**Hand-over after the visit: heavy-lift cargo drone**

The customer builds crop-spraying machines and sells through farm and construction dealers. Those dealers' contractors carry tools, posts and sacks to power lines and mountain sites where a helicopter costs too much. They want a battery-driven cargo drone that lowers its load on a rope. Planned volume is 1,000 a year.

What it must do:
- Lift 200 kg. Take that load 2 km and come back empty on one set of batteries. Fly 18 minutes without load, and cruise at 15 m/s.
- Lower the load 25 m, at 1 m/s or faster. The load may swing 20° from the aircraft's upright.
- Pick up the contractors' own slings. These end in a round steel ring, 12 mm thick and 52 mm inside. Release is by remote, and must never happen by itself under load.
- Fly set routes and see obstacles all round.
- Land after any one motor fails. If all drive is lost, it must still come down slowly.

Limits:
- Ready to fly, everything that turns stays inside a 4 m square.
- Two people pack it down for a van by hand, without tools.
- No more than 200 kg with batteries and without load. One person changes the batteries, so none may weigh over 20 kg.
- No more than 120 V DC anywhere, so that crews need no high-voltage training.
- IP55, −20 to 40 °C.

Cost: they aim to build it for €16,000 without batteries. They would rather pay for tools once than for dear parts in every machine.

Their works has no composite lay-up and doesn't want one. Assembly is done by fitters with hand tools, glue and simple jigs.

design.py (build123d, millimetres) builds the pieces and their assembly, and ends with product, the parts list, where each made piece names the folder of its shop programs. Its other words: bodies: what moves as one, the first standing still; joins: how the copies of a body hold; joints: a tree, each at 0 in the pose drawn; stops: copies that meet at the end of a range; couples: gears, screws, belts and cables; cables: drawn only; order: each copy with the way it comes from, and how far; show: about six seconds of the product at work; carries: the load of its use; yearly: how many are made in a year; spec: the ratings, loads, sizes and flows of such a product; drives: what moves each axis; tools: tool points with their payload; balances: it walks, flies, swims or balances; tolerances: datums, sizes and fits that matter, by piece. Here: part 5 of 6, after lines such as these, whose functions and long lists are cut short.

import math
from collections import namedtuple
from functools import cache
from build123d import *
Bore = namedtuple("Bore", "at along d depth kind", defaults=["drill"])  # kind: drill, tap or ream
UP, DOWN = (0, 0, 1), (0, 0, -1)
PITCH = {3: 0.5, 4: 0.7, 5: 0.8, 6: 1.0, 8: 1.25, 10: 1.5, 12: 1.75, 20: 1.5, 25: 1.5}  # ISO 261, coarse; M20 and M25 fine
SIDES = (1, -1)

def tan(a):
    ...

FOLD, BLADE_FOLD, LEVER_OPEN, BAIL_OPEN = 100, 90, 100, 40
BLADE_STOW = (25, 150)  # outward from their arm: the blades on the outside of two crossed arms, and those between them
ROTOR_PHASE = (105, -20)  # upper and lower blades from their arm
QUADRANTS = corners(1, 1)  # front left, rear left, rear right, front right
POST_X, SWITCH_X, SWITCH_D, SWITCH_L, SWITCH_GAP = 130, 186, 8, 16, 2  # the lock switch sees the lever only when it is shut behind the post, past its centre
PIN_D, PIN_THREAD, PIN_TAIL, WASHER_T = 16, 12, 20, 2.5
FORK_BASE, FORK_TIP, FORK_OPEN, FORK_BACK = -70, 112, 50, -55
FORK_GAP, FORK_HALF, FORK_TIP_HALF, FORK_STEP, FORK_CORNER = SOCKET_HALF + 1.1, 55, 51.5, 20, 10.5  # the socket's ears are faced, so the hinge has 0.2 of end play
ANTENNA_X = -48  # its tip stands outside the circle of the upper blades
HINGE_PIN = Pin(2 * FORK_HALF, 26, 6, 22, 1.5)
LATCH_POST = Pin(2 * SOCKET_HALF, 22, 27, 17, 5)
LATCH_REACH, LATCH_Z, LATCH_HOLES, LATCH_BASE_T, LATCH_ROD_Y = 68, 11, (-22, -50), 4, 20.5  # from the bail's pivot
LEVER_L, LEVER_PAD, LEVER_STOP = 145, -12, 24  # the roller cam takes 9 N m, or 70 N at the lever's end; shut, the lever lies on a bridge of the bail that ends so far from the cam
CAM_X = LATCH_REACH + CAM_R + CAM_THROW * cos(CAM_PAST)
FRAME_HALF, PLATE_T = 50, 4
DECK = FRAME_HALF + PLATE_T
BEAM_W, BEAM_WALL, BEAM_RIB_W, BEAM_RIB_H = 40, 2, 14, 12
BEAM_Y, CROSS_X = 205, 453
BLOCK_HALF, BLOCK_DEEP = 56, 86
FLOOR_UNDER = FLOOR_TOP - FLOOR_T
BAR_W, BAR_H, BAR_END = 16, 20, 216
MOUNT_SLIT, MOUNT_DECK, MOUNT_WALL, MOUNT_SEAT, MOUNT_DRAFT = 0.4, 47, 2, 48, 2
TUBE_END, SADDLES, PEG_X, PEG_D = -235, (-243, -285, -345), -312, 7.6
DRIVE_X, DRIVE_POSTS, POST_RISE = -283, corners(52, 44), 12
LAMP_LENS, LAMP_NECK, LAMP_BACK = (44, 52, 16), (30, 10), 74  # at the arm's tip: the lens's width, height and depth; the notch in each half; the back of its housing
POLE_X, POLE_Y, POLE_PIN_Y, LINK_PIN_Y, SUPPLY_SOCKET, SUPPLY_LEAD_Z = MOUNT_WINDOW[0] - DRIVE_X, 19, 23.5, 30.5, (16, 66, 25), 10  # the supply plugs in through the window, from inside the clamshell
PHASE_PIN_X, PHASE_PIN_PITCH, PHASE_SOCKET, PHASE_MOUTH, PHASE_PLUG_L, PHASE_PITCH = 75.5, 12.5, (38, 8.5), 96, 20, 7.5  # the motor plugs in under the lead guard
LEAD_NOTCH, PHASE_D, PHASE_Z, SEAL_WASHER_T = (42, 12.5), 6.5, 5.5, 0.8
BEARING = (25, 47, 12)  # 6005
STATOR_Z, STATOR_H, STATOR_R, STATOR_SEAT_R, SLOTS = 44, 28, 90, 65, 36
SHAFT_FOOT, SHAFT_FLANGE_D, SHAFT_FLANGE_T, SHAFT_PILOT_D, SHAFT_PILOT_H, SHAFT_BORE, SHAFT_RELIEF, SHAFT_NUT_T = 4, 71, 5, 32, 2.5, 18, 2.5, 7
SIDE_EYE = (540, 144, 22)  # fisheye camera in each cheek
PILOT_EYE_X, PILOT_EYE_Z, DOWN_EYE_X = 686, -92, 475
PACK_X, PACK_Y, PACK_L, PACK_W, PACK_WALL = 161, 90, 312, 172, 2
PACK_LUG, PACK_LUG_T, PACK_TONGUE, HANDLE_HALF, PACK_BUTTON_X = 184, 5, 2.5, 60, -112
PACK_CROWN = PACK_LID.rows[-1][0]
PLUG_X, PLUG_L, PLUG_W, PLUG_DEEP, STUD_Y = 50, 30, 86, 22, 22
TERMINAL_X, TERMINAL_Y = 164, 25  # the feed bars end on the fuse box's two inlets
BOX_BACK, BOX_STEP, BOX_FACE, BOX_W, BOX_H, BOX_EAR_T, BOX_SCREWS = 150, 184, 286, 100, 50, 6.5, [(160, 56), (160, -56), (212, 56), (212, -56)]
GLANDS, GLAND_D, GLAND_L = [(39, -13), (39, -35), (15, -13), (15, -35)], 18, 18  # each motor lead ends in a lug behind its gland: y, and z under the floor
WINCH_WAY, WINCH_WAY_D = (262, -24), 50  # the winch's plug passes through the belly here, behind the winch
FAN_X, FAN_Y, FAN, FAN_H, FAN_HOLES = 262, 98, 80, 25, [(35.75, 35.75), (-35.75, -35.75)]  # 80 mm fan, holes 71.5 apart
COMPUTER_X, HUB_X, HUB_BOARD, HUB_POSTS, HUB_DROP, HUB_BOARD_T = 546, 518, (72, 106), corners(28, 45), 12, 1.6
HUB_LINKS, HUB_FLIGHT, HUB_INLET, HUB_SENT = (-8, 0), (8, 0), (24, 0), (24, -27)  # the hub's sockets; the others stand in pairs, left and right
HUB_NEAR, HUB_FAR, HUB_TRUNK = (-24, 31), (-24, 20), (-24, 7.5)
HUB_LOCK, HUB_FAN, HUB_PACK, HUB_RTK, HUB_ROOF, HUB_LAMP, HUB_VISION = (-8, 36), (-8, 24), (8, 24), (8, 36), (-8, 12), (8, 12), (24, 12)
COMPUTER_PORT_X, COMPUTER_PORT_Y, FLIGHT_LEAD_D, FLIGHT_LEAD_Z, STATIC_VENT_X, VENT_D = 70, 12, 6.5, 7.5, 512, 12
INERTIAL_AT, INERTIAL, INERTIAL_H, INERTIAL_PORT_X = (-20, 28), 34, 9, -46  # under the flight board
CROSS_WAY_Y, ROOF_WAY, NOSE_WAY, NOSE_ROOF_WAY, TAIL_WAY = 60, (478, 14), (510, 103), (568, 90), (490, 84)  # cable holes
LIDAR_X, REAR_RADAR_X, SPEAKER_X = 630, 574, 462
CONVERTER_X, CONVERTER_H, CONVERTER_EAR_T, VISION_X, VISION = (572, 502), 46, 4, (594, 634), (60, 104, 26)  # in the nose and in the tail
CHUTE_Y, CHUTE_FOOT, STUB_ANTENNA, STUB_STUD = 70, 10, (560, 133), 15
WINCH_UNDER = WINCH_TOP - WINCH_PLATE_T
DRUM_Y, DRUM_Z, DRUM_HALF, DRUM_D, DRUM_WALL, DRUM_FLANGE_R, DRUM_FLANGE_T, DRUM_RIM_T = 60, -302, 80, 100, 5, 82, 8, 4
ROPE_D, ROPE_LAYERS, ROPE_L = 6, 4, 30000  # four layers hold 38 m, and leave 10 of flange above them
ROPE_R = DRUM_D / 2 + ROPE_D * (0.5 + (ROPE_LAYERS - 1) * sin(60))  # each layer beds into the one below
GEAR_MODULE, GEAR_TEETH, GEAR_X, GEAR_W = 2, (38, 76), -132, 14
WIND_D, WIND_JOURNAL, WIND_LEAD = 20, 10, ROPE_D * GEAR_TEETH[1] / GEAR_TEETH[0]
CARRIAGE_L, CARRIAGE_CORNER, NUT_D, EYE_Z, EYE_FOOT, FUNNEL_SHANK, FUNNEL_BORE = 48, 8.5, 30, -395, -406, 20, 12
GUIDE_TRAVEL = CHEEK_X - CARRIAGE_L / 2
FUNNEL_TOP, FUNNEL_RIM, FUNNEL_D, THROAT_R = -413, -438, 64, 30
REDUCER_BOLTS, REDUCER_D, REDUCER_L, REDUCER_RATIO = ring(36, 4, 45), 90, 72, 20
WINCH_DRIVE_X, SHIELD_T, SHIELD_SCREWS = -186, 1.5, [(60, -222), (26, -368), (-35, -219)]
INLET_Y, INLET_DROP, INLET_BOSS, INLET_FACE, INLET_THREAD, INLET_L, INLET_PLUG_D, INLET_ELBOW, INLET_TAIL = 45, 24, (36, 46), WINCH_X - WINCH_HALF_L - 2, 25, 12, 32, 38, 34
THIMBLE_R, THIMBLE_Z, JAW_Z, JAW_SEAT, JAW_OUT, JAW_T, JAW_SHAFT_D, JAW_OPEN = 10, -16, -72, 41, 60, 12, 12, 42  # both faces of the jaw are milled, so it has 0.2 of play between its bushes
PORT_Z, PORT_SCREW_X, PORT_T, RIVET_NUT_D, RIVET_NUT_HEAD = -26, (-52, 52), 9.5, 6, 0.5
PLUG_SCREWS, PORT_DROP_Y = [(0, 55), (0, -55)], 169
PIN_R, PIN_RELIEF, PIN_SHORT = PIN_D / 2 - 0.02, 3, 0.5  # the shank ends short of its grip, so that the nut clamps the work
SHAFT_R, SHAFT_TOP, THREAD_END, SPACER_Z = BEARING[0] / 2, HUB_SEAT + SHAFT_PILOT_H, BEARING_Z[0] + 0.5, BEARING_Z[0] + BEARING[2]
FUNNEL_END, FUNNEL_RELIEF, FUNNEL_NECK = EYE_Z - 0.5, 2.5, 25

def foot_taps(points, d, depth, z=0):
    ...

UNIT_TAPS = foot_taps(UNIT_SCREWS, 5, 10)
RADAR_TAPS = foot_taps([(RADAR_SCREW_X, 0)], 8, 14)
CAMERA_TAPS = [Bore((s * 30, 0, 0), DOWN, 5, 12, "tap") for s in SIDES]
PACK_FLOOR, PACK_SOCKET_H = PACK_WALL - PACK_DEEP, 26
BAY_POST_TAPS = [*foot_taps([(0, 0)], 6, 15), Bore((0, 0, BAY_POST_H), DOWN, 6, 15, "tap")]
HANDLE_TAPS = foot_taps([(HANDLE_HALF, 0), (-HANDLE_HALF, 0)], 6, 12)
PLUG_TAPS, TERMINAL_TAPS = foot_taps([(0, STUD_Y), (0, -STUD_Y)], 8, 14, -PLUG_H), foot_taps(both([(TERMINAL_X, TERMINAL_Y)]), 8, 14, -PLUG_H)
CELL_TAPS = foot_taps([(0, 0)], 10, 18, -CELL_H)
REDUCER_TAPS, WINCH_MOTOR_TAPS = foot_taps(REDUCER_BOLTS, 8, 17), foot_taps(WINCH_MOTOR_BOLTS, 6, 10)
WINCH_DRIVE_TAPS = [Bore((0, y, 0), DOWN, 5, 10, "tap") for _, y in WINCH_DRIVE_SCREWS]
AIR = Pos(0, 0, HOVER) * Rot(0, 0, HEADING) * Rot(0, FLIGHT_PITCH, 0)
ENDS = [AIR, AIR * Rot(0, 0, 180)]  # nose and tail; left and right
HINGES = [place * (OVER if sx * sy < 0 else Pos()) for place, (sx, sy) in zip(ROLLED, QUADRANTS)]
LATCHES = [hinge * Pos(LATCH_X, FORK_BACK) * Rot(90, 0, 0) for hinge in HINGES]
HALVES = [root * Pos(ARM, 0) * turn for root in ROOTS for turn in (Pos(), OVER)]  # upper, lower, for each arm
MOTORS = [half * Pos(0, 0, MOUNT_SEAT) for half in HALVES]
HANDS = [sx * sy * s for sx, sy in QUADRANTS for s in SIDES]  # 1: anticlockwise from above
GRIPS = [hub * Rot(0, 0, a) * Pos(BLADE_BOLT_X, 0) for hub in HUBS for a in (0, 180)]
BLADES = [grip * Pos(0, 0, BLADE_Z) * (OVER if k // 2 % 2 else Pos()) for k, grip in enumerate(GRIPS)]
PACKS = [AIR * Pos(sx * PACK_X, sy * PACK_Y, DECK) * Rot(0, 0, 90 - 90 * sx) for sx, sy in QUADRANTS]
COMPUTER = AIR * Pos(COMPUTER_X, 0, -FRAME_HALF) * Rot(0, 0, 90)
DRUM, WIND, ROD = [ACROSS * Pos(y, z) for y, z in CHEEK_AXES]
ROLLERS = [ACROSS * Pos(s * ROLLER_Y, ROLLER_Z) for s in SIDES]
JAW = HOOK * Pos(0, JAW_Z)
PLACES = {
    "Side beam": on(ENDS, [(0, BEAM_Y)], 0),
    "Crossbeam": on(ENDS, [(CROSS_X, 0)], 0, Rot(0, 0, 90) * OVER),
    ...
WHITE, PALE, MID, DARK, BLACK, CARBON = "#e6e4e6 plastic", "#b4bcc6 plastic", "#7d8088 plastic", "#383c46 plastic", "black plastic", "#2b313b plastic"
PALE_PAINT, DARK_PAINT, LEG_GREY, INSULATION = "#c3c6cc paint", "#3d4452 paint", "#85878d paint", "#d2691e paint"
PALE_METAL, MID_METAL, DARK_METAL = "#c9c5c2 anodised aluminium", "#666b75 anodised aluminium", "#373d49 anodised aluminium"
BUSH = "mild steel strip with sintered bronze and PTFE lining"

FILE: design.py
SPRING_PIN = "slotted spring pin ISO 8752 8 x 16, heavy duty"
CAM_LATCH = "adjustable over-centre latch with needle-roller cam, disc springs, lever stop and dowel hole, 290 x 57, zinc steel, 15 kN"
STATOR_UNIT = "stator of a frameless outrunner motor 180 x 28, flat wire, 36 slots, 120 V, 27 rpm/V, 54 N m for 250 s, 90 N m peak"
LEVEL_WIND = "self-reversing lead screw 20 x 12 with pawl nut, stroke 150, 1 kN along the screw"
REDUCER_UNIT = "planetary gearbox 90 mm, 20:1, 170 N m, 450 N m at a stop, hollow keyed output with lip seal, clamping input"
WINCH_MOTOR_UNIT = "brushless servo motor 120 V 3.5 kW, 8.5 N m, 13 N m peak, 5,500 rpm, 140 x 118, IP65, with encoder and 18 N m spring-applied brake"
JAW_UNIT = "worm gear motor 7.4 V, 3 N m, with position sensor and hollow D output"


def made(folder, material, finish, **more):
    return {"folder": folder, "material": material, "finish": finish, **more}


def bought(name, material, finish, grams, **more):
    return {"bought": name, "material": material, "finish": finish, "grams": grams, **more}


def tapped(bores):
    return [{"male": False, "d": b.d, "pitch": PITCH[b.d], "from": list(b.at), "to": list(Vector(b.at) + Vector(b.along) * b.depth)} for b in bores]


def stud(d, z0, z1):
    return {"male": True, "d": d, "pitch": PITCH[d], "from": [0, 0, z0], "to": [0, 0, z1]}


def pin_thread(pin):
    return stud(PIN_THREAD, PIN_SHORT - pin.grip - PIN_RELIEF, -pin.grip - PIN_TAIL)


def standoff_threads(length):
    return [stud(4, 0, -8), *tapped([Bore((0, 0, length), DOWN, 4, 10)])]


# Every screw that has no lock nut carries a locking and sealing patch
PIECES = {
    "Side beam": made("side_beam", "aluminium 6061-T6", PALE_METAL),
    "Crossbeam": made("crossbeam", "aluminium 6061-T6", DARK_METAL),
    "Left corner": made("left_corner", "aluminium 6061-T6", DARK_METAL),
    "Right corner": made("right_corner", "aluminium 6061-T6", DARK_METAL),
    "Front top plate": made("front_top_plate", "aluminium 7075-T6", DARK_METAL),
    "Rear top plate": made("rear_top_plate", "aluminium 7075-T6", DARK_METAL),
    "Front bottom plate": made("front_bottom_plate", "aluminium 7075-T6", DARK_METAL),
    "Rear bottom plate": made("rear_bottom_plate", "aluminium 7075-T6", DARK_METAL),
    "Top plate screw": {"bought": "ISO4762 M6x16"},
    "Bottom plate screw": {"bought": "ISO4762 M6x16"},
    "Corner screw": {"bought": "ISO4762 M8x20"},
    "Top dowel": bought(SPRING_PIN, "spring steel", "zinc steel", 3.6),
    "Bottom dowel": bought(SPRING_PIN, "spring steel", "zinc steel", 3.6),
    "Beam grommet": bought("rubber sleeve grommet 28 x 41", "rubber", "black rubber", 9),
    "Port grommet": bought("rubber sleeve grommet 14 x 40", "rubber", "black rubber", 4),
    "Block grommet": bought("rubber sleeve grommet 44 x 20", "rubber", "black rubber", 8),
    "Deck grommet": bought("rubber sleeve grommet 18 x 5", "rubber", "black rubber", 1),
    "Floor grommet": bought("rubber sleeve grommet 14 x 4", "rubber", "black rubber", 0.7),
    "Leg socket": made("leg_socket", "aluminium 6061-T6", MID_METAL),
    "Leg socket screw": {"bought": "ISO4762 M8x30"},
    "Leg": made("leg", "aluminium 6061-T6", LEG_GREY),
    "Leg bolt": {"bought": "ISO4762 M6x55"},
    "Leg nut": {"bought": "ISO7040 M6"},
    "Foot pad": made("foot_pad", "rubber EPDM", "#6d6f72 rubber"),
    "Leg brace": made("leg_brace", "aluminium 6061-T6", LEG_GREY),
    "Crush sleeve": bought("aluminium spacer 10 x 6.4 x 33", "aluminium", "aluminium", 4),
    "Brace bolt": {"bought": "ISO4762 M6x50"},
    "Brace nut": {"bought": "ISO7040 M6"},
    "Stereo camera": bought("stereo camera unit 24 V 5 W, sealed", "plastic", DARK, 420, threads=tapped(CAMERA_TAPS)),
    "Camera screw": {"bought": "ISO4762 M5x12"},
    "Lower rail": made("lower_rail", "aluminium 6061-T6", PALE_METAL),
    "Rail spacer": bought("aluminium spacer 16 x 8.4 x 63.5", "aluminium", DARK_METAL, 25),
    "Rail plug": bought("ribbed end plug for square tube 30 x 30 x 1.5", "polyethylene", BLACK, 5),
    "Brace plug": bought("ribbed end plug for square tube 25 x 25 x 2", "polyethylene", BLACK, 3),
    "Bay floor": made("bay_floor", "aluminium 7075-T6", DARK_METAL),
    "Cradle bar": made("cradle_bar", "aluminium 7075-T6", DARK_METAL),
    "Cradle bolt": {"bought": "ISO4762 M8x100"},

    "Hanger bolt": {"bought": "ISO4762 M8x80"},
    "Bay plug": bought("shrouded blade power plug that floats 1.5 in its base, 2 poles 150 V 800 A, 1,200 A for 30 s, with signal pins", "plastic", BLACK, 240, threads=tapped(PLUG_TAPS)),
    "Terminal block": bought("sealed two-pole distribution box 150 V 1,200 A, with four 250 A and four smaller bolt-down fuses, M6 studs and glands", "plastic", BLACK, 750, threads=tapped(TERMINAL_TAPS)),
    "Plug screw": {"bought": "ISO4762 M4x10"},
    "Bay post": bought("aluminium hexagon pillar 12 x 225, M6 at both ends", "aluminium", DARK_METAL, 74, threads=tapped(BAY_POST_TAPS)),
    "Bay post screw": {"bought": "ISO4762 M6x16"},
    "Pack rest": {"bought": "FOOT 20x10"},
    "Pack cradle": made("pack_cradle", "PC-ABS V0", DARK),
    "Cradle screw": {"bought": "ISO4762 M4x6"},
    "Link bar": made("link_bar", "copper", INSULATION),
    "Feed bar": made("feed_bar", "copper", INSULATION),
    "Bus screw": {"bought": "ISO4762 M8x16"},
    "Bus cap": bought("insulating cap for an M8 cap screw", "rubber", "#b3261e rubber", 1.3),
    "Pack fan": bought("axial fan 80 x 80 x 25, 24 V 12 W, IP55, with closed corners", "plastic", BLACK, 95),
    "Fan screw": {"bought": "ISO4762 M4x30"},
    "Load cell": bought("tension load cell 2.5 kN, M10, 24 V with CAN in and out, IP67", "stainless steel", "stainless steel", 150, threads=[*tapped(CELL_TAPS), stud(10, 0, 18)]),
    "Belly cover": made("belly_cover", "ASA", DARK),
    "Belly screw": bought("flanged button head screw M4 x 8, ISO 7380-2, 10.9, zinc flake", "alloy steel 10.9", "zinc steel", 1.4, threads=[stud(4, 0, -8)]),
    "Side fairing": made("side_fairing", "ASA", WHITE),
    "Fairing screw": {"bought": "ISO4762 M5x12"},
    "Accessory port": bought("sealed accessory socket 120 V 3000 W with cap", "plastic", DARK, 110),
    "Port screw": {"bought": "ISO4762 M4x20"},
    "Port nut": bought("blind rivet nut M4, reduced head, sheet 0.5-3, steel", "zinc steel", "zinc steel", 1.1, threads=tapped([Bore((0, 0, -5.5), DOWN, 4, 4.5)])),  # its collar behind the wall is left out
    "Pack case": made("pack_case", "PC-ABS V0", DARK),
    "Pack lid": made("pack_lid", "PC-ABS V0", MID),
    "Cell stack": bought("sealed stack of 14 lithium pouch cells 46 Ah, 52 V, 25 C peak, on seven aluminium air ducts, with tab board and thermistors", "lithium cells", "aluminium", 13600),
    "Pack manager": bought("potted battery protection module 14S 800 A, 1,200 A for 30 s, with MOSFET switch, precharge and heat sink", "aluminium", "#1f5c3a plastic", 780),
    "Pack socket": bought("sealed blade power socket, 2 poles 150 V 800 A, 1,200 A for 30 s, with signal pins", "plastic", BLACK, 185),
    "Pack handle": bought("bow handle 120, M6", "PA6-GF30", BLACK, 45, threads=tapped(HANDLE_TAPS)),
    "Handle plate": made("handle_plate", "aluminium 6061-T6", "aluminium"),
    "Handle screw": {"bought": "ISO4762 M6x16"},
    "Pack retainer": made("pack_retainer", "aluminium 6061-T6", DARK_METAL),
    "Lock nut": {"bought": "CLINCH M6"},
    "Pack button": bought("sealed push button 14 mm with lamp, 24 V 1 A", "plastic", BLACK, 5),
    "Pack lock": bought("captive knurled panel screw M6 x 16 with locking patch, head 24 x 15", "stainless steel", "stainless steel", 32, threads=[stud(6, 0, -16)]),
    "Computer standoff": bought("brass spacer pillar M4 x 12, with stud", "brass", "nickel", 4, threads=standoff_threads(POST_RISE)),
    "Flight board": made("flight_board", "FR4", "green"),
    "Inertial unit": bought("inertial module 3.3 V, two sensors on a weighted carrier in gel dampers, with SPI lead", "aluminium", DARK_METAL, 26),
    "Static vent": bought("membrane vent 12 mm, IP67", "plastic", BLACK, 2),  # the barometer breathes through it, from the still air in the chin
    "Hub standoff": bought("brass spacer pillar M4 x 12, with stud", "brass", "nickel", 4, threads=standoff_threads(HUB_DROP)),
    "Hub board": made("hub_board", "FR4", "green"),
    "Hub screw": {"bought": "ISO4762 M4x8"},
    "Radar": bought("rotating millimetre-wave radar 24 V 18 W", "aluminium", BLACK, 620, threads=tapped(RADAR_TAPS)),
    "Radar screw": {"bought": "ISO4762 M8x16"},
    "Radome": made("radome", "ASA", WHITE),
    "Radome screw": {"bought": "ISO4762 M4x8"},
    "Lidar": bought("256-line lidar 24 V 6.5 W", "aluminium", "#15181d plastic", 480, threads=tapped(UNIT_TAPS)),
    "Converter": bought("potted DC-DC converter 120 V to 24 V 240 W, fused", "aluminium", DARK_METAL, 420),
    "Converter screw": {"bought": "ISO4762 M5x8"},
    "Rear radar": bought("millimetre-wave radar 24 V 5 W", "plastic", BLACK, 210, threads=tapped(UNIT_TAPS)),
    "Vision computer": bought("sealed vision computer and radio 24 V 25 W, with CAN, powered Ethernet, camera and coaxial sockets", "aluminium", DARK_METAL, 290, threads=tapped(UNIT_TAPS)),
    "Vision screw": {"bought": "ISO4762 M5x12"},
    "Unit screw": {"bought": "ISO4762 M5x12"},
    "Patch antenna": bought("self-adhesive active video antenna 2.4 and 5.8 GHz, 24 V 1 W", "plastic", BLACK, 8),
    "Stub antenna": bought("active stub antenna 900 MHz and 4G, 24 V 2 W, M8 stud", "plastic", WHITE, 30, threads=[stud(8, 0, -STUB_STUD)]),
    "Stub nut": {"bought": "ISO7040 M8"},
    "RTK antenna": bought("helical RTK antenna with receiver, 24 V 1 W, M10 stud", "plastic", MID, 130, threads=[stud(10, 0, -11)]),
    "Hood": made("hood", "ASA", PALE),
    "Side camera": bought("fisheye camera 50 mm, 24 V 2 W, sealed", "plastic", "#1b2730 plastic", 45),
    "Hood screw": {"bought": "ISO4762 M4x8"},
    "Chin": made("chin", "ASA", DARK),
    "Pilot camera": bought("pilot camera 34 mm, 24 V 3 W, sealed", "plastic", "#1b2730 plastic", 35),
    "Down sensor": bought("downward 4K camera and radar unit 60 mm, 24 V 9 W, sealed", "plastic", "#1b2730 plastic", 190),
    "Chin screw": {"bought": "ISO4762 M4x8"},
    "Parachute": bought("parachute for 400 kg in a 9.2 litre bag, with 5 kN launcher, four-leg bridle, steel bridle foot, own cell and controller", "nylon", "#c8581e plastic", 6000),
    "Parachute screw": {"bought": "ISO4762 M8x25"},
    "Bridle anchor": bought("bolt hanger for M8, 15 kN", "stainless steel", "stainless steel", 34),
    "Anchor screw": {"bought": "ISO4762 M8x25"},
    "Bridle clip": bought("self-adhesive open clip for 6 mm cord", "PA6", WHITE, 1),
    "Tail cover": made("tail_cover", "ASA", PALE),
    "Tail camera": bought("fisheye camera 26 mm, 24 V 2 W, sealed", "plastic", "#1b2730 plastic", 20),
    "Tail screw": bought("nylon break-away screw M4 x 8, necked to part at 270 N", "PA6", "white plastic", 0.3, threads=[stud(4, -2.5, -8)]),  # the parachute's launcher throws the cover off
    "Tail pan": made("tail_pan", "ASA", DARK),
    "Loudspeaker": bought("weatherproof loudspeaker 82 mm, 24 V 15 W with amplifier", "plastic", BLACK, 210),
    "Pan screw": {"bought": "ISO4762 M4x8"},
    "Hinge fork": made("hinge_fork", "aluminium 7075-T6", DARK_METAL),
    "Fork bolt": {"bought": "ISO4762 M10x35"},
    "Fork dowel": {"bought": "ISO2338 8x16"},
    "Hinge bush": bought("flanged composite bush 16 x 18 x 12, flange 24", BUSH, "tin-plated steel", 6.3),
    "Hinge pin": made("hinge_pin", "alloy steel 42CrMo4", "zinc steel", threads=[pin_thread(HINGE_PIN)]),
    "Pin washer": {"bought": "ISO7089 M12"},
    "Pin nut": {"bought": "ISO7040 M12"},
    "Lock switch": bought("inductive proximity switch, smooth barrel 8 x 16, 24 V PNP, 3 mm on steel, sealed", "stainless steel", "stainless steel", 5),
    "Latch base": bought(CAM_LATCH, "zinc steel", "blackened steel", 120),
    "Latch bail": bought(CAM_LATCH, "zinc steel", "blackened steel", 215),
    "Latch lever": bought(CAM_LATCH, "zinc steel", "blackened steel", 250),
    "Latch screw": {"bought": "ISO7380 M8x12"},
    "Latch dowel": {"bought": "ISO2338 8x12"},
    "Arm socket": made("arm_socket", "aluminium 6061-T6", DARK_METAL),
    "Socket collar": made("socket_collar", "ASA", DARK),
    "Left arm tube": bought("carbon-fibre tube 80 x 74, 529 long, drilled", "carbon fibre", CARBON, 600),
    "Right arm tube": bought("carbon-fibre tube 80 x 74, 529 long, drilled", "carbon fibre", CARBON, 600),
    "Tube ferrule": made("tube_ferrule", "aluminium 6061-T6", DARK_METAL),
    "Latch post": made("latch_post", "alloy steel 42CrMo4", "zinc steel", threads=[pin_thread(LATCH_POST)]),
    "Post washer": {"bought": "ISO7089 M12"},
    "Post nut": {"bought": "ISO7040 M12"},
    "Mount half": made("mount_half", "aluminium A380", DARK_PAINT),
    "Clamp screw": {"bought": "ISO4762 M6x25"},
    "Arm lamp": bought("LED navigation lamp 24 V 6 W with CAN, red, green and white strobe, IP67", "PC", "#d9dde2 plastic", 38),
    "Drive board": made("drive_board", "FR4", "green"),
    "Case gasket": made("case_gasket", "silicone", "black rubber"),
    "Thermal pad": made("thermal_pad", "silicone", "#7f93b5 rubber"),  # filled to 6 W/m K
    "Drive case": made("drive_case", "aluminium A380", DARK_PAINT),
    "Lead seal": bought("cable grommet 42 x 12.5, two ways of 6.5", "rubber", "black rubber", 3),
    "Window seal": bought("panel grommet 22 x 72 for a power socket", "rubber", "black rubber", 3),
    "Upper supply socket": bought("sealed socket for boards, 2 poles 150 V 250 A, 300 A for 30 s, and 2 signal poles, key A", "plastic", BLACK, 44),
    "Lower supply socket": bought("sealed socket for boards, 2 poles 150 V 250 A, 300 A for 30 s, and 2 signal poles, key B", "plastic", BLACK, 44),
    "Upper supply plug": bought("sealed latching angle plug, 2 poles 150 V 250 A, 300 A for 30 s, for 25 mm2, and 2 signal poles, key A", "plastic", BLACK, 62),
    "Lower supply plug": bought("sealed latching angle plug, 2 poles 150 V 250 A, 300 A for 30 s, for 25 mm2, and 2 signal poles, key B", "plastic", BLACK, 62),
    "Phase socket": bought("sealed and keyed blade socket for boards, 3 poles 150 V 150 A, 260 A for 30 s", "plastic", BLACK, 26),
    "Phase plug": bought("sealed and keyed latching blade plug, 3 poles 150 V 150 A, 260 A for 30 s, for 16 mm2", "plastic", BLACK, 32),
    "Socket seal": bought("panel grommet 42 x 12.5 for a phase socket", "rubber", "black rubber", 2),
    "Case washer": {"bought": "NYLON M4"},
    "Case screw": {"bought": "ISO4762 M4x16"},
    "Lead guard": made("lead_guard", "ASA", PALE),
    "Guard screw": {"bought": "ISO4762 M4x10"},
    "Motor base": made("motor_base", "aluminium A380", PALE_PAINT),
    "Motor screw": {"bought": "ISO4762 M6x20"},
    "Motor bearing outer": {"bought": "BEARING 6005"},
    "Motor bearing inner": {"bought": "BEARING 6005"},
    "Stator core": bought(STATOR_UNIT, "electrical steel", "#4a4f55 paint", 1180),
    "Stator winding": bought(STATOR_UNIT, "copper", "copper", 760),
    "Magnet ring": bought("magnet rotor 194 x 30 for the frameless stator, 42 poles in a steel band", "steel", "blackened steel", 740),
    "Rotor bell": made("rotor_bell", "aluminium A380", PALE_PAINT),
    "Rotor shaft": made("rotor_shaft", "alloy steel 42CrMo4", "zinc steel", threads=[stud(BEARING[0], THREAD_END, SHAFT_FOOT)]),
    "Bearing spacer": bought("precision spacer tube 25 x 30 x 36, faces lapped", "aluminium", "aluminium", 21),
    "Shaft nut": bought("self-locking slotted shaft nut M25 x 1.5, 38 x 7", "stainless steel", "stainless steel", 28, threads=tapped([Bore((0, 0, 0), DOWN, BEARING[0], SHAFT_NUT_T)])),
    "Blade hub": made("blade_hub", "aluminium 7075-T6", MID_METAL),
    "Blade clamp": made("blade_clamp", "aluminium 6061-T6", MID_METAL),
    "Hub riser": made("hub_riser", "aluminium 6061-T6", MID_METAL),
    "Hub bolt": {"bought": "ISO4762 M6x50"},
    "Riser bolt": {"bought": "ISO4762 M6x110"},
    "Inner friction washer": bought("ptfe friction washer 12.2 x 46 x 1", "PTFE", "white plastic", 3.4),
    "Outer friction washer": bought("ptfe friction washer 12.2 x 46 x 1", "PTFE", "white plastic", 3.4),
    "Blade sleeve": bought("hardened steel bush 12 x 18 x 15.8", "steel", "zinc steel", 17.5),
    "Blade washer": {"bought": "ISO7089 M10"},
    "Blade bolt": bought("shoulder screw 12 x 30, M10, ISO 7379, 12.9", "alloy steel 12.9", "zinc steel", 49, threads=[stud(10, -3, -16)]),
    "Blade nut": {"bought": "ISO7040 M10"},
    "CCW spar": made("ccw_spar", "PA6-GF30", CARBON),
    "CW spar": made("cw_spar", "PA6-GF30", CARBON),
    "CCW blade": made("ccw_blade", "PA6-GF30", CARBON),
    "CW blade": made("cw_blade", "PA6-GF30", CARBON),
    "Winch plate": made("winch_plate", "aluminium 7075-T6", MID_METAL),
    "Cell screw": {"bought": "ISO4762 M10x20"},
    "Front cheek": made("front_cheek", "aluminium 6061-T6", "aluminium"),
    "Rear cheek": made("rear_cheek", "aluminium 6061-T6", "aluminium"),
    "Cheek screw": {"bought": "ISO4762 M6x20"},
    "Gear shield": made("gear_shield", "acetal (POM)", BLACK),
    "Shield screw": {"bought": "ISO7380 M4x8"},
    "Drum bearing outer": {"bought": "BEARING 6005"},
    "Drum bearing inner": {"bought": "BEARING 6005"},
    "Drum barrel": made("drum_barrel", "aluminium 6061-T6", "aluminium"),
    "Drum flange": made("drum_flange", "aluminium 6061-T6", "aluminium"),
    "Drum shaft": made("drum_shaft", "alloy steel 42CrMo4", "zinc steel"),
    "Drum key": bought("round-ended key 8 x 7 x 32 to DIN 6885", "steel C45", "steel", 13),
    "Rope": bought("high-modulus polyethylene rope 6 mm, 35 kN, 33 m, with spliced eye and marker magnet", "rope", "#b9b5aa fabric", 720),
    "Drum gear": made("drum_gear", "acetal (POM)", "white plastic"),
    "Wind gear": made("wind_gear", "acetal (POM)", "white plastic"),
    "Drum gear pin": bought("slotted spring pin 4 x 40", "spring steel", "blackened steel", 2.5),
    "Wind gear pin": bought("slotted spring pin 4 x 28", "spring steel", "blackened steel", 1.8),
    "Wind screw": bought(LEVEL_WIND, "stainless steel", "stainless steel", 480),
    "Wind nut": bought(LEVEL_WIND, "bronze", "bronze", 160),
    "Wind bush": bought("flanged composite bush 10 x 12 x 12, flange 18", BUSH, "tin-plated steel", 4),
    "Guide rod": made("guide_rod", "stainless steel 420", "stainless steel"),
    "Guide bush": bought("wrapped composite bush 16 x 18 x 15", BUSH, "tin-plated steel", 6),
    "Guide carriage": made("guide_carriage", "aluminium 6063-T6", MID_METAL),
    "Dock funnel": made("dock_funnel", "aluminium 6061-T6", PALE_METAL, threads=[stud(FUNNEL_SHANK, EYE_FOOT + FUNNEL_RELIEF, FUNNEL_END)]),
    "Rope cutter": bought("hot-wire rope cutter 120 V 60 W with Hall top-limit switch", "ceramic", BLACK, 15),
    "Rope roller": bought("polished guide roller 16 x 8 x 24 on sealed needle bearings", "stainless steel", "stainless steel", 25),
    "Roller screw": bought("shoulder screw 8 x 25, M6, ISO 7379, 12.9", "alloy steel 12.9", "zinc steel", 17, threads=[stud(6, -2.6, -11)]),
    "Cable clip": bought("self-adhesive stand-off cable clip for 3 mm", "PA6", BLACK, 2),
    "Reducer case": bought(REDUCER_UNIT, "steel", "aluminium", 1500, threads=tapped(REDUCER_TAPS)),
    "Reducer output": bought(REDUCER_UNIT, "steel", "steel", 450),
    "Reducer input": bought(REDUCER_UNIT, "steel", "steel", 90),
    "Reducer screw": {"bought": "ISO4762 M8x30"},
    "Winch motor": bought(WINCH_MOTOR_UNIT, "aluminium", "black paint", 3700, threads=tapped(WINCH_MOTOR_TAPS)),
    "Winch rotor": bought(WINCH_MOTOR_UNIT, "steel", "steel", 900),
    "Winch motor screw": {"bought": "ISO4762 M6x20"},
    "Winch drive": bought("potted brushless controller 120 V 50 A, 90 A peak, IP67, with brake output, fused 120 V cutter output and an M25 socket for supply and CAN", "aluminium", DARK_METAL, 640,
                          threads=[*tapped(WINCH_DRIVE_TAPS), {**stud(INLET_THREAD, 0, 0), **{end: [INLET_FACE - WINCH_DRIVE_X - a, -INLET_Y, -INLET_DROP] for end, a in (("from", 0), ("to", INLET_L))}}]),
    "Winch plug": bought("keyed angle plug M25, IP67, 2 poles 150 V 70 A for 10 mm2, and 4 signal poles", "plastic", BLACK, 60, threads=tapped(foot_taps([(0, 0)], INLET_THREAD, INLET_L + 1))),
    "Winch drive screw": {"bought": "ISO4762 M5x12"},
    "Winch cover": made("winch_cover", "ASA", MID),
    "Winch cover screw": {"bought": "ISO4762 M5x12"},
    "Sight window": bought("smoked sight window 44 mm", "PC", "#1b2730 plastic", 11),
    "Hook plate": made("hook_plate", "stainless steel 304", "stainless steel"),
    "Jaw bush": bought("flanged polymer bush 12 x 14 x 5, flange 20", "plastic", "#55585c plastic", 0.6),
    "Hook grommet": bought("rubber sleeve grommet 8 x 5", "rubber", "black rubber", 0.3),
    "Hook jaw": made("hook_jaw", "structural steel S355", "zinc steel"),
    "Jaw shaft": made("jaw_shaft", "stainless steel 303", "stainless steel"),
    "Jaw pin": bought("slotted spring pin 4 x 26", "spring steel", "blackened steel", 1.6),
    "Rope thimble": made("rope_thimble", "stainless steel 303", "stainless steel"),
    "Thimble bolt": {"bought": "ISO4762 M8x35"},
    "Thimble nut": {"bought": "ISO7040 M8"},
    "Hook stay": bought("steel spacer sleeve 10 x 6.2 x 14.2", "steel", "zinc steel", 5),
    "Stay bolt": {"bought": "ISO4762 M6x30"},
    "Stay nut": {"bought": "ISO7040 M6"},
    "Jaw motor": bought(JAW_UNIT, "aluminium", "black paint", 95),
    "Jaw output": bought(JAW_UNIT, "steel", "steel", 25),
    "Jaw motor screw": {"bought": "ISO4762 M3x8"},
    "Hook cell": bought("lithium battery 7.4 V 1.5 Ah with protection and thermistor", "plastic", "#2a5fa8 plastic", 70),
    "Hook receiver": bought("potted radio receiver 7.4 V with H-bridge and charging coil", "plastic", BLACK, 25),  # charged on a pad between flights
    "Hook shell": made("hook_shell", "ASA", PALE),
    "Hook button": bought("sealed push button 14 mm with lamp, 24 V 1 A", "plastic", BLACK, 5),
    "Shell screw": {"bought": "ISO4762 M4x8"},
    "Sling": bought("four-leg rope sling with spliced eye and two straps, 1 t", "rope", "#b7a59a fabric", 2200, prop=True),
    "Crate": bought("ribbed plywood shipping crate 1310 x 990 x 860", "plywood", "#d2a48c paint", 42000, prop=True),
}


def every(*names):
    return share(0, 1, *names)


def share(k, count, *names):
    """The copies that belong to the k-th of so many like units."""
    return [f"{name}-{n + 1}" for name in names for each in [len(PLACES[name]) // count] for n in range(k * each, (k + 1) * each)]


def xyz(vector):
    return [round(a, 5) + 0.0 for a in vector]


def point(frame, *place):
    return (frame * Pos(*place)).position


def heading(frame, way):
    return point(frame, *way) - frame.position


ARMS = ["front left", "rear left", "rear right", "front right"]
LEVELS = ["Upper", "Lower"]
ROTOR_NAMES = [f"{arm} {level} rotor" for arm in ARMS for level in ("upper", "lower")]
BLADE_NAMES = [f"{rotor[:-6]} blade {n}" for rotor in ROTOR_NAMES for n in (1, 2)]
ROLLER_NAMES = ["left roller", "right roller"]
TUBES, CORNERS = every("Left arm tube", "Right arm tube"), every("Left corner", "Right corner")
BLADE_COPIES = [f"{'CCW' if HANDS[k // 2] > 0 else 'CW'} blade-{2 * HANDS[:k // 2].count(HANDS[k // 2]) + k % 2 + 1}" for k in range(len(BLADES))]
SPAR_COPIES = [copy.replace("blade", "spar") for copy in BLADE_COPIES]
HUB_BOLTS = [share(m // 2, 4, name) for m, name in enumerate(("Hub bolt", "Riser bolt") * 4)]
RISERS = [share(m // 2, 4, "Hub riser") * (m % 2) for m in range(8)]
CASE_PARTS = ("Case gasket", "Thermal pad", "Drive case", "Case washer", "Case screw")
ARM_PARTS = ("Arm socket", "Socket collar", "Arm lamp", "Hinge bush", "Lock switch", "Latch post", "Post washer", "Post nut", "Tube ferrule", "Mount half", "Window seal", "Clamp screw", "Drive board", "Upper supply socket", "Lower supply socket", "Upper supply plug", "Lower supply plug", "Phase socket", "Phase plug",
             "Socket seal", "Lead guard", "Guard screw", "Motor base", "Motor screw", "Motor bearing outer", "Stator core", "Stator winding")
ROTOR_PARTS = ("Rotor bell", "Magnet ring", "Rotor shaft", "Shaft nut", "Bearing spacer", "Motor bearing inner", "Blade hub", "Blade clamp", "Inner friction washer", "Outer friction washer",
               "Blade washer", "Blade bolt", "Blade nut")

BODIES = {
    "frame": every("Side beam"),
    **{f"{arm} arm": [TUBES[k], *share(k, 4, *ARM_PARTS), *share(2 * k, 9, *CASE_PARTS), *share(2 * k + 1, 9, *CASE_PARTS)] for k, arm in enumerate(ARMS)},
    **{f"{arm} {part}": share(k, 4, f"Latch {part}") for k, arm in enumerate(ARMS) for part in ("lever", "bail")},
    **{rotor: [*share(k, 8, *ROTOR_PARTS), *RISERS[k], *HUB_BOLTS[k]] for k, rotor in enumerate(ROTOR_NAMES)},
    **{name: list(pieces) for name, *pieces in zip(BLADE_NAMES, BLADE_COPIES, SPAR_COPIES, every("Blade sleeve"))},
    "drum": every("Drum barrel", "Drum flange", "Drum shaft", "Drum key", "Rope", "Drum gear", "Drum gear pin", "Drum bearing inner", "Reducer output"),
    "winch rotor": every("Winch rotor", "Reducer input"),
    "wind screw": every("Wind screw", "Wind gear", "Wind gear pin"),
    "guide": every("Guide carriage", "Guide bush", "Wind nut", "Dock funnel", "Rope cutter", "Roller screw"),
    **{name: [copy] for name, copy in zip(ROLLER_NAMES, every("Rope roller"))},
    "hook": every("Hook plate", "Jaw bush", "Hook grommet", "Rope thimble", "Thimble bolt", "Thimble nut", "Hook stay", "Stay bolt", "Stay nut", "Jaw motor", "Jaw motor screw",
                  "Hook cell", "Hook receiver", "Hook shell", "Hook button", "Shell screw", "Sling", "Crate"),
    "jaw": every("Hook jaw", "Jaw shaft", "Jaw pin", "Jaw output"),
}


def joined(first, second, how):
    """Each copy of the first piece with its share of the second's copies."""
    first, second = [every(side) if isinstance(side, str) else side for side in (first, second)]
    return [[copy, second[k * len(second) // len(first)], how] for k, copy in enumerate(first)]


DOWELLED = [copy for e in (0, 1) for pair in [(CORNERS[2 * e], CORNERS[3 - 2 * e])] * 2 + [every("Side beam")[::1 - 2 * e], 2 * share(e, 2, "Crossbeam")] for copy in pair]
JOINS = [
    *joined("Motor bearing outer", "Motor base", "press"), *joined(every("Motor bearing inner")[1::2], "Rotor shaft", "press"), *joined("Stator core", "Motor base", "glue"),
    *joined("Magnet ring", "Rotor bell", "glue"), *joined("Rotor shaft", "Rotor bell", "press"),
    *joined(TUBES, "Arm socket", "glue"), *joined("Tube ferrule", TUBES, "glue"), *joined("Mount half", "Tube ferrule", "clamp"), *joined("Hinge bush", "Arm socket", "press"), *joined("Lock switch", "Arm socket", "glue"),
    *joined("Socket collar", "Arm socket", "glue"), *joined("Latch dowel", "Hinge fork", "press"), *joined("Arm lamp", "Mount half", "glue"),
    *joined(BLADE_COPIES, SPAR_COPIES, "overmould"), *joined("Blade sleeve", SPAR_COPIES, "glue"),
    *joined("Fork dowel", CORNERS, "press"), *joined("Top dowel", DOWELLED, "press"), *joined("Bottom dowel", DOWELLED, "press"),
    *[join for n, level in enumerate(LEVELS) for join in (*joined(f"{level} supply plug", f"{level} supply socket", "snap"), *joined(f"{level} supply socket", every("Drive board")[n::2], "solder"))],
    *joined("Phase socket", "Drive board", "solder"), *joined("Static vent", "Front bottom plate", "glue"), *joined("Inertial unit", "Front bottom plate", "glue"),
    *joined("Beam grommet", "Crossbeam", "press"), *joined("Port grommet", "Side beam", "press"), *joined("Rail plug", "Lower rail", "press"), *joined("Brace plug", "Leg brace", "press"),
    *joined("Block grommet", CORNERS, "press"), *joined("Window seal", "Mount half", "press"),
    *joined("Bus cap", "Bus screw", "press"), *joined("Port nut", "Side beam", "crimp"), *joined("Lock nut", every("Front top plate", "Rear top plate"), "press"), *joined("Pack rest", "Bay floor", "glue"),
    *joined("Floor grommet", "Bay floor", "press"),
    *joined("Deck grommet", [f"{name} plate-1" for name in ("Front bottom", "Front bottom", "Rear bottom", "Front top")], "press"),
    *joined("Leg socket", "Leg", "glue"), *joined("Foot pad", "Leg", "glue"), *joined("Case gasket", [*every("Mount half"), "Front bottom plate-1"], "glue"), *joined("Thermal pad", "Drive case", "glue"),
    *joined("Pack lid", "Pack case", "glue"), *joined("Cell stack", "Pack case", "glue"), *joined("Pack manager", "Cell stack", "glue"), *joined("Pack socket", "Pack case", "glue"),
    *joined("Pack button", "Pack lid", "glue"), *joined("Sight window", "Winch cover", "glue"),
    *joined("Side camera", "Hood", "glue"), *joined("Pilot camera", "Chin", "glue"), *joined("Down sensor", "Chin", "glue"), *joined("Tail camera", "Tail pan", "glue"), *joined("Loudspeaker", "Tail pan", "glue"),
    *joined("Bridle clip", "Side fairing", "glue"),
    *joined("Patch antenna", ["Front top plate-1", "Rear bottom plate-1", "Rear bottom plate-1"], "glue"),
    *joined("Drum flange", "Drum barrel", "weld"), *joined("Rope", "Drum barrel", "linked"), *joined("Drum bearing inner", "Drum shaft", "press"),  # the drum comes welded
    *joined("Drum bearing outer", every("Front cheek", "Rear cheek"), "press"), *joined("Wind bush", every("Front cheek", "Rear cheek"), "press"), *joined(every("Front cheek", "Rear cheek"), "Guide rod", "press"),
    *joined("Drum gear pin", "Drum shaft", "press"), *joined("Wind gear pin", "Wind screw", "press"), *joined("Guide bush", "Guide carriage", "press"),
    *joined("Winch rotor", "Reducer input", "press"),  # a clamping hub inside the gearbox
    *joined("Wind nut", "Guide carriage", "glue"), *joined("Rope cutter", "Guide carriage", "glue"), *joined("Cable clip", "Winch plate", "glue"),
    *joined("Jaw bush", "Hook plate", "press"), *joined("Hook grommet", "Hook plate", "press"), *joined("Jaw pin", "Jaw shaft", "press"), *joined("Hook cell", ["Hook plate-1"], "glue"), *joined("Hook receiver", "Hook cell", "glue"), *joined("Hook button", "Hook shell", "glue"),
    *joined("Crate", "Sling", "rests"),
]


def hinge(name, base, frame, way=UP, **more):
    return {"name": name, "type": "hinge", "on": base, "moves": name, "at": xyz(frame.position), "axis": xyz(heading(frame, way)), **more}


def stowed(k):
    """Before an arm folds, its latch is open and the four rotors of its side are folded; the front arm goes first.
    Once both arms are in, the blades between them can be turned on by hand until they lie fore and aft."""
    front, rear = sorted((k, k ^ 1), key=lambda n: -QUADRANTS[n][0])
    pose = {f"{ARMS[n]} {part}": angle for n in (front, k) for part, angle in (("lever", LEVER_OPEN), ("bail", BAIL_OPEN))}
    for m in (2 * front, 2 * front + 1, 2 * rear, 2 * rear + 1):
        between = m in (2 * front + 1, 2 * rear)
        pose |= {ROTOR_NAMES[m]: (90 + HANDS[m] * (BLADE_STOW[between] - ROTOR_PHASE[m % 2]) + 180) % 360 - 180, BLADE_NAMES[2 * m]: BLADE_FOLD, BLADE_NAMES[2 * m + 1]: -BLADE_FOLD}
    return pose | ({f"{ARMS[front]} arm": FOLD} if k == rear else {})


ROPE_STEP = math.radians(ROPE_R)  # mm of rope for each degree of the drum
JOINTS = [
    # The latch holds an arm only when it is open; folded for transport, it is tied to its neighbour with a loose strap
    *[hinge(f"{arm} arm", "frame", HINGES[k], range=[0, FOLD], after=stowed(k), holds_by=share(k, 4, "Latch lever", "Latch post")) for k, arm in enumerate(ARMS)],
    *[hinge(f"{arm} bail", "frame", LATCHES[k] * Pos(0, 0, LATCH_Z), (0, -1, 0), range=[0, BAIL_OPEN], after={f"{arm} lever": LEVER_OPEN}, holds_by=share(k, 4, "Latch lever", "Latch post")) for k, arm in enumerate(ARMS)],
    *[hinge(f"{arm} lever", f"{arm} bail", LATCHES[k] * Pos(CAM_X, 0, LATCH_Z), (0, -1, 0), range=[0, LEVER_OPEN], holds_by=share(k, 4, "Latch lever", "Latch post")) for k, arm in enumerate(ARMS)],
    *[hinge(rotor, f"{ARMS[k // 2]} arm", MOTORS[k]) for k, rotor in enumerate(ROTOR_NAMES)],
    *[hinge(name, ROTOR_NAMES[k // 2], GRIPS[k], range=[-BLADE_FOLD, BLADE_FOLD], holds_by=[f"Outer friction washer-{k + 1}", BLADE_COPIES[k]]) for k, name in enumerate(BLADE_NAMES)],
    hinge("drum", "frame", DRUM),
    hinge("winch rotor", "frame", DRUM),
    hinge("wind screw", "frame", WIND),
    {"name": "guide", "type": "slide", "on": "frame", "moves": "guide", "at": xyz(WIND.position), "axis": xyz(heading(WIND, UP)), "range": [-GUIDE_TRAVEL, GUIDE_TRAVEL]},
    *[hinge(name, "guide", place) for name, place in zip(ROLLER_NAMES, ROLLERS)],
    {"name": "rope", "type": "cord", "on": "guide", "moves": "hook", "at": xyz(point(AIR, 0, 0, FUNNEL_TOP)), "axis": list(DOWN), "range": [0, ROPE_L]},
    hinge("jaw", "hook", JAW, range=[-JAW_OPEN, 0]),
]
STOPS = [
    *[{"joint": f"{arm} arm", "at": angle, "between": share(k, 4, "Arm socket", "Hinge fork")} for k, arm in enumerate(ARMS) for angle in (0, FOLD)],
    *[{"joint": f"{arm} lever", "at": 0, "between": share(k, 4, "Latch lever", "Latch bail")} for k, arm in enumerate(ARMS)],
    *[{"joint": name, "at": s * BLADE_FOLD, "between": [BLADE_COPIES[k], f"Blade hub-{k // 2 + 1}"]} for k, name in enumerate(BLADE_NAMES) for s in SIDES],
    *[{"joint": "guide", "at": s * GUIDE_TRAVEL, "between": ["Guide carriage-1", cheek]} for s, cheek in zip(SIDES, every("Front cheek", "Rear cheek"))],
]
COUPLES = [
    {"follows": "winch rotor", "drive": "drum", "ratio": REDUCER_RATIO, "between": every("Reducer input", "Reducer output"), "unit": True},
    {"follows": "wind screw", "drive": "drum", "ratio": -GEAR_TEETH[0] / GEAR_TEETH[1], "between": every("Wind gear", "Drum gear")},
    {"follows": "guide", "drive": "wind screw", "ratio": WIND_LEAD / 360, "between": every("Wind nut", "Wind screw"), "unit": True},  # the nut turns back 1 short of each cheek; one stroke
    {"follows": "rope", "drive": "drum", "ratio": ROPE_STEP, "drum": "Rope-1"},  # the outermost of four layers
]
MOTOR_DRIVES = [
    *[{"joint": rotor, "by": share(k, 8, "Stator core", "Magnet ring"), "rated": 54, "peak": 90, "speed": 2400 * 6} for k, rotor in enumerate(ROTOR_NAMES)],
    {"joint": "drum", "by": every("Winch motor", "Winch rotor"), "rated": 170, "peak": 260, "speed": round(1200 / math.radians((DRUM_D + ROPE_D) / 2)), "brake": True},
    {"joint": "jaw", "by": every("Jaw motor", "Jaw output"), "rated": 3, "peak": 4.5, "speed": 45, "brake": True},
]


# ---------------------------------------------------------------- cables
def route(frame, *places):
    return [point(frame, *place) for place in places]


def cable(d, *runs, finish="black rubber"):
    """Runs of (body, corners); each corner is bent to a little over three diameters."""
    through = []
    for body, places in runs:
        ways = [(b - a).normalized() for a, b in zip(places, places[1:])]
        marks = [(places[0], ways[0])]
        for corner, before, after in zip(places[1:], ways, ways[1:]):
            lead = 3.05 * d * tan(before.get_angle(after) / 2)
            marks += [(corner - before * lead, before), (corner + after * lead, after)]
        through += [[body, xyz(place), xyz(way)] for place, way in [*marks, (places[-1], ways[-1])]]
    return {"d": d, "finish": finish, "through": through}


def lead(d, frame, *places, body="frame", **more):
    return cable(d, (body, route(frame, *places)), **more)


HUB_FACE, HUB_RUN, VISION_FACE, VISION_MID = FRAME_HALF - HUB_DROP - HUB_BOARD_T, 0, FRAME_HALF - VISION[2], FRAME_HALF - VISION[2] / 2
RISER_X, BORE_END, LOOP_X, LOOP_RISE = 366, FORK_BASE - BLOCK_DEEP - 20, 50, 18 * tan(30)
ROPE_GREY = "#b9b5aa fabric"
WIRE_COLOUR = {1: "#b3261e rubber", -1: "black rubber"}


def port(place, side=1):
    """The last two corners of a lead that is plugged into the hub board from below."""
    return [(HUB_X + place[0], side * place[1], z) for z in (HUB_RUN, HUB_FACE)]


def vision_port(e, x, y):
    """Likewise into the vision computer of the nose (0) or the tail (1)."""
    return [(VISION_X[e] + x, y, z) for z in (VISION_FACE - 14, VISION_FACE)]


def over_hinge(k, y, z):
    """A loop round the open side of the pin, which gathers as the arm folds."""
    near = route(HINGES[k], (BORE_END, y, z), (-LOOP_X - 18, y, z), (-LOOP_X, y + LOOP_RISE, z))
    return near, route(HINGES[k], (LOOP_X, y + LOOP_RISE, z), (LOOP_X + 18, y, z))

def arm_cables(k):
    (sx, sy), arm, end, joint = QUADRANTS[k], f"{ARMS[k]} arm", ENDS[QUADRANTS[k][0] < 0], HINGES[k]
    s, plug, low = sx * sy, DRIVE_X + POLE_X - SUPPLY_SOCKET[0] / 2, MOUNT_DECK + PHASE_Z
    cables = []
    for n, (gland_y, drop) in enumerate(GLANDS):
        y, z, level, pole, half = 42 - 9.5 * n, 9.4 * (n - 1.5), FLOOR_UNDER + drop, s if n < 2 else -s, HALVES[2 * k + 1 - n % 2]
        near, far = over_hinge(k, 2, s * z)
        start = route(end, (BOX_FACE + GLAND_L, s * gland_y, level), (RISER_X, s * y, level), (RISER_X, s * y, z))
        tube = route(joint, *[(POST_X + x, 2, s * (z + math.copysign(PIN_D / 2 + 0.6, z))) for x in (-12, 60)])
        cables.append(cable(9, ("frame", [*start, *near]), (arm, [*far, *tube, *route(half, *[(x, POLE_Y * pole, SUPPLY_LEAD_Z) for x in (TUBE_END - 130, plug)])]), finish=WIRE_COLOUR[pole]))

    def to_hub(y, z, place):
        return route(end, *port(place, s)[::-1], (HUB_X + place[0], s * (CROSS_WAY_Y + y), z), (385 + y, s * (CROSS_WAY_Y + y), z))

    for half, place, (way_y, way_z), z, past in zip(HALVES[2 * k:], (HUB_NEAR, HUB_FAR)[::sx], [(0, 5), (-5, 4)], (9.4, 0), [(-7, 19), (-7, 12)]):  # each drive has a link of its own
        near, far = over_hinge(k, -5.5, s * z)
        tube = route(joint, *[(POST_X + x, past[0], s * past[1]) for x in (-12, 60)])
        cables.append(cable(4, ("frame", [*to_hub(way_y, way_z, place), *near]), (arm, [*far, *tube, *route(half, *[(x, 0, SUPPLY_LEAD_Z + 4) for x in (TUBE_END - 130, plug)])])))
    near, far = over_hinge(k, -5.5, -s * 9.4)
    switch = route(joint, (POST_X - 12, -7, -s * 12), (POST_X + 24, -7, -s * 12), (SWITCH_X, -10, 0), (SWITCH_X, FORK_BACK - LATCH_Z - LEVER_PAD + SWITCH_GAP + SWITCH_L, 0))
    cables.append(cable(3, ("frame", [*to_hub(6, -2, HUB_LOCK), *near]), (arm, [*far, *switch])))
    near, far = over_hinge(k, 9.5, 0)
    tube = route(joint, *[(POST_X + x, 10, s * 12) for x in (-12, 60)])
    cables.append(cable(3, ("frame", [*to_hub(0, -1, HUB_LAMP), *near]), (arm, [*far, *tube, *route(HALVES[2 * k], (TUBE_END - 130, 0, 0), (LAMP_BACK, 0, 0))])))
    if sx > 0:
        cables.append(cable(3, ("frame", [*to_hub(5, 7, HUB_RTK), *route(joint, (BORE_END, -11, s * 9), (ANTENNA_X - 15, -11, s * 9), (ANTENNA_X, 0, s * 14), (ANTENNA_X, 0, s * (FORK_HALF - 11)))])))
    for half in HALVES[2 * k:2 * k + 2]:  # phase leads
        cables += [lead(PHASE_D, half, (DRIVE_X + PHASE_MOUTH + PHASE_PLUG_L, y, low), (-84, y, low), (-84, y, MOUNT_SEAT + STATOR_Z - 4), body=arm) for y in (-PHASE_PITCH, 0, PHASE_PITCH)]
    return cables


def bay_cables(k):
    """The fan and the pack of one corner."""
    end, s, pack = ENDS[QUADRANTS[k][0] < 0], QUADRANTS[k][0] * QUADRANTS[k][1], PACKS[k]

    def to_hub(x, y, z, place):
        return [(x, s * 52, z), (x + 16, s * (CROSS_WAY_Y + y), z), (HUB_X + place[0], s * (CROSS_WAY_Y + y), z), *port(place, s)]

    fan_edge = FAN_Y - FAN / 2
    return [lead(3, end, (FAN_X + 32, s * fan_edge, -124), (FAN_X + 32, s * 48.5, -124), (381, s * 48.5, -124), *to_hub(381, -6, -3, HUB_FAN)),
            lead(3, end, (PLUG_X + 20, s * PACK_Y, -154), (160, s * PACK_Y, -154), (200, s * 54, -154), (306, s * 54, -154), (324, s * 47, -154), (388, s * 47, -154), *to_hub(388, -1, -7, HUB_PACK)),
            *[lead(16, pack, (-90, y, PACK_FLOOR + 52), (PLUG_X - PACK_X, y, PACK_FLOOR + PACK_SOCKET_H), finish=WIRE_COLOUR[pole]) for pole in SIDES for y in [pole * STUD_Y]],
            *[lead(4, pack, (-78, 58 * pole, PACK_FLOOR + 6), (-84, 58 * pole, PACK_FLOOR + 20), finish=WIRE_COLOUR[pole]) for pole in SIDES],
            lead(3, pack, (PACK_BUTTON_X, 0, PACK_CROWN - 5), (PACK_BUTTON_X, 0, PACK_FLOOR + 182), (-90, 0, PACK_FLOOR + 182))]


NOSE, REAR = ENDS
UNDER_BAY, TIE_Z, CONVERTER_MID = FLOOR_UNDER - 60, FLOOR_UNDER - BAR_H - 10, -DECK - CONVERTER_H / 2


def trunk(y, z):
    """From the hub's side of the crossbeam down into the belly."""
    return [(HUB_X - 42, y, z), (388 - z, y, z), (388 - z, y, -156), (330, y, -156), (296, y, UNDER_BAY)]


def end_to_end(d, nose, tail, y, z):
    return cable(d, ("frame", [*route(NOSE, *nose, *trunk(y, z)), *route(REAR, *trunk(-y, z)[::-1], *tail)]))


def winch_loop(x, inside):
    """Down through the belly, round a loop and up into the winch's plug."""
    (way_x, way_y), plug_x, top = WINCH_WAY, INLET_ELBOW - INLET_FACE, WINCH_UNDER - INLET_DROP - INLET_TAIL
    return [(way_x + x, way_y + inside, top - 60 + inside), (plug_x + x, INLET_Y - inside, top - 60 + inside), (plug_x + x, INLET_Y - inside, top)]


def from_computer(s):
    """A lead of the flight computer, out of its case and up beside it."""
    x, z = COMPUTER_X + s * COMPUTER_PORT_Y, FLIGHT_LEAD_Z - FRAME_HALF
    return [(x, COMPUTER_PORT_X, z), (x, 116, z), (x, 116, HUB_RUN)]


# Supply rails and what they feed
#   Main bus, two strings of two 52 V packs: 104 V nominal, 118 V full, 95 V sagged; its parts are of the 120 V class. Hovering loaded at the present 409 kg takes 73 kW at the shafts, and so 780 A at 104 V.
#     Peak thrust, for seconds, is 22.6 kW a shaft: 243 A a drive at 104 V and 265 A at 95 V, 1,940 to 2,120 A in all, and up to 1,060 A in each pack.
#     Managers, sockets and plugs bear 800 A, and 1,200 A for 30 s. Pack sockets -> bay plugs -> link and feed bars -> two fuse boxes, tied front to rear
#     by 70 mm2, with a fuse in the plus lead of each load. If a string fails, the other hovers on 780 A, or 860 at 95 V, which is over 800: the flight computer sets the load down at once, 25 m in 21 s, and holds the draw
#     under 1,100 A, which is 1.2 times the present weight in thrust. In flight a manager only reports an overload; it opens its MOSFETs on a short circuit,
#     on the stop command or by its button, and closes them with precharge.
#     Each motor: two 25 mm2 leads (98 A, 265 A peak) to its supply plug, and three 16 mm2 phase leads (136 A, 250 A peak). No encoder and no brake.
#     Winch drive: two 10 mm2 leads (38 A, 70 A peak) and CAN in one plug; from it go the motor's power cable (41 A, 62 A peak), the encoder and brake cable,
#     and the rope cutter (0.5 A) with its top switch. Two accessory ports of 29 A, and two converters.
#   24 V, twice 10 A: nose and tail each have a converter and a hub board, and the flight computer draws on both through diodes.
#     Each fused accessory port has 24 V and that end's CAN bus: pack managers, fans, radars, RTK antennas, arm lamps, loudspeaker, parachute, load cells,
#     winch and vision computer. Each lock switch has a fused port and an input of its own on the flight board.
#     The lamps show heading (red in front, green behind), blink while the aircraft is armed or has a fault, and flash white against collision.
#   Motor commands: eight separate pairs, each isolated at its drive and shared with nothing. The flight computer's lead to the nose carries the four upper
#     drives, and its lead to the tail the four lower ones; each hub sends two pairs on to the other end, by a trunk of their own. If a lead fails, the rotors
#     that are left turn alike on the diagonals, and can roll, pitch and yaw; if a trunk fails, six are left. Four hold the loaded aircraft with 81 N m and
#     226 A, which motors and plugs bear for 30 s: the flight computer sets the load down at once, or cuts the rope.
#   Video and radio: lidar, cameras and antennas go by Ethernet or coax, with their supply, to the vision computer at their end; Ethernet joins the two.
#   7.4 V, 2 A: the hook's own cell -> receiver -> jaw motor and buttons.
CABLES = [
    *[c for k in range(4) for c in (*arm_cables(k), *bay_cables(k))],
    *[lead(13, AIR, (BOX_BACK, y, TIE_Z), (110, y, TIE_Z), (0, 0, TIE_Z + 6 + 9 * s), (-110, -y, TIE_Z), (-BOX_BACK, -y, TIE_Z), finish=WIRE_COLOUR[s]) for s in SIDES for y in [s * TERMINAL_Y]],
    *[lead(4, side, (0, BEAM_Y + BEAM_W / 2 + RIVET_NUT_HEAD, PORT_Z + s * 2.2), (0, PORT_DROP_Y - s * 2.2, PORT_Z + s * 2.2), (0, PORT_DROP_Y - s * 2.2, -146), (0, 36, -146), (s * 100, 36, -146), (s * BOX_BACK, 40, -146), finish=WIRE_COLOUR[s])
      for side in ENDS for s in SIDES],
    *[lead(4, end, (BOX_FACE, s * 24, -143), (400, s * 24, -143), (400, s * 24, CONVERTER_MID), (x - 36, s * 24, CONVERTER_MID), finish=WIRE_COLOUR[s]) for end, x in zip(ENDS, CONVERTER_X) for s in SIDES],
    lead(5, NOSE, (CONVERTER_X[0] - 25, -42, CONVERTER_MID), (CONVERTER_X[0] - 25, -90, CONVERTER_MID), (NOSE_WAY[0] + 3, -NOSE_WAY[1], CONVERTER_MID), (NOSE_WAY[0] + 3, -NOSE_WAY[1], HUB_RUN), *port(HUB_INLET)),
    lead(5, REAR, (TAIL_WAY[0] - 3, 42, CONVERTER_MID), (TAIL_WAY[0] - 3, TAIL_WAY[1], CONVERTER_MID), (TAIL_WAY[0] - 3, TAIL_WAY[1], HUB_RUN), *port(HUB_INLET)),
    lead(2, COMPUTER, (INERTIAL_AT[0] - INERTIAL / 2, INERTIAL_AT[1], 3), (INERTIAL_PORT_X, INERTIAL_AT[1], 3), (INERTIAL_PORT_X, INERTIAL_AT[1], POST_RISE)),
    # each of the flight computer's leads forks to three plugs at its hub; one is drawn
    lead(FLIGHT_LEAD_D, NOSE, *from_computer(1), *port(HUB_FLIGHT)),
    end_to_end(FLIGHT_LEAD_D, [*from_computer(-1), (COMPUTER_X - COMPUTER_PORT_Y, 70, HUB_RUN), (HUB_X - 10, 6, -8)], [*port(HUB_FLIGHT)], 6, -3.5),
    *[end_to_end(4, port(HUB_TRUNK, s)[::-1], port(HUB_TRUNK, -s), 2.2 * s, 1) for s in SIDES],
    end_to_end(4, [*vision_port(0, -20, -20)[::-1], (HUB_X + 30, -6, -5)], [(HUB_X + 20, 6, -5), (HUB_X + 20, 70, -5), (VISION_X[1], 70, VISION_FACE - 14), *vision_port(1, 0, 30)], -6, -5),
    # nose
    lead(4, NOSE, *vision_port(0, -20, 12)[::-1], *port(HUB_VISION)),
    lead(4, NOSE, (LIDAR_X - 16, 0, 2), (VISION_X[0] + 4, 0, 2), (VISION_X[0] + 4, 0, VISION_FACE)),
    *[lead(4, end, (*ROOF_WAY, DECK), (*ROOF_WAY, HUB_RUN), *port(HUB_ROOF)) for end in ENDS],  # radar; parachute
    *[lead(4, NOSE, (SIDE_EYE[0], s * (SIDE_EYE[1] - 9), SIDE_EYE[2]), (SIDE_EYE[0], s * 112, SIDE_EYE[2]), (VISION_X[0], s * 84, VISION_MID), (VISION_X[0], s * VISION[1] / 2, VISION_MID)) for s in SIDES],
    lead(4, NOSE, (PILOT_EYE_X - 12, 0, PILOT_EYE_Z), (640, 0, PILOT_EYE_Z), (620, 70, -84), (560, 96, -80), (*NOSE_WAY, -80), (*NOSE_WAY, VISION_FACE - 14), *vision_port(0, -20, 40)),
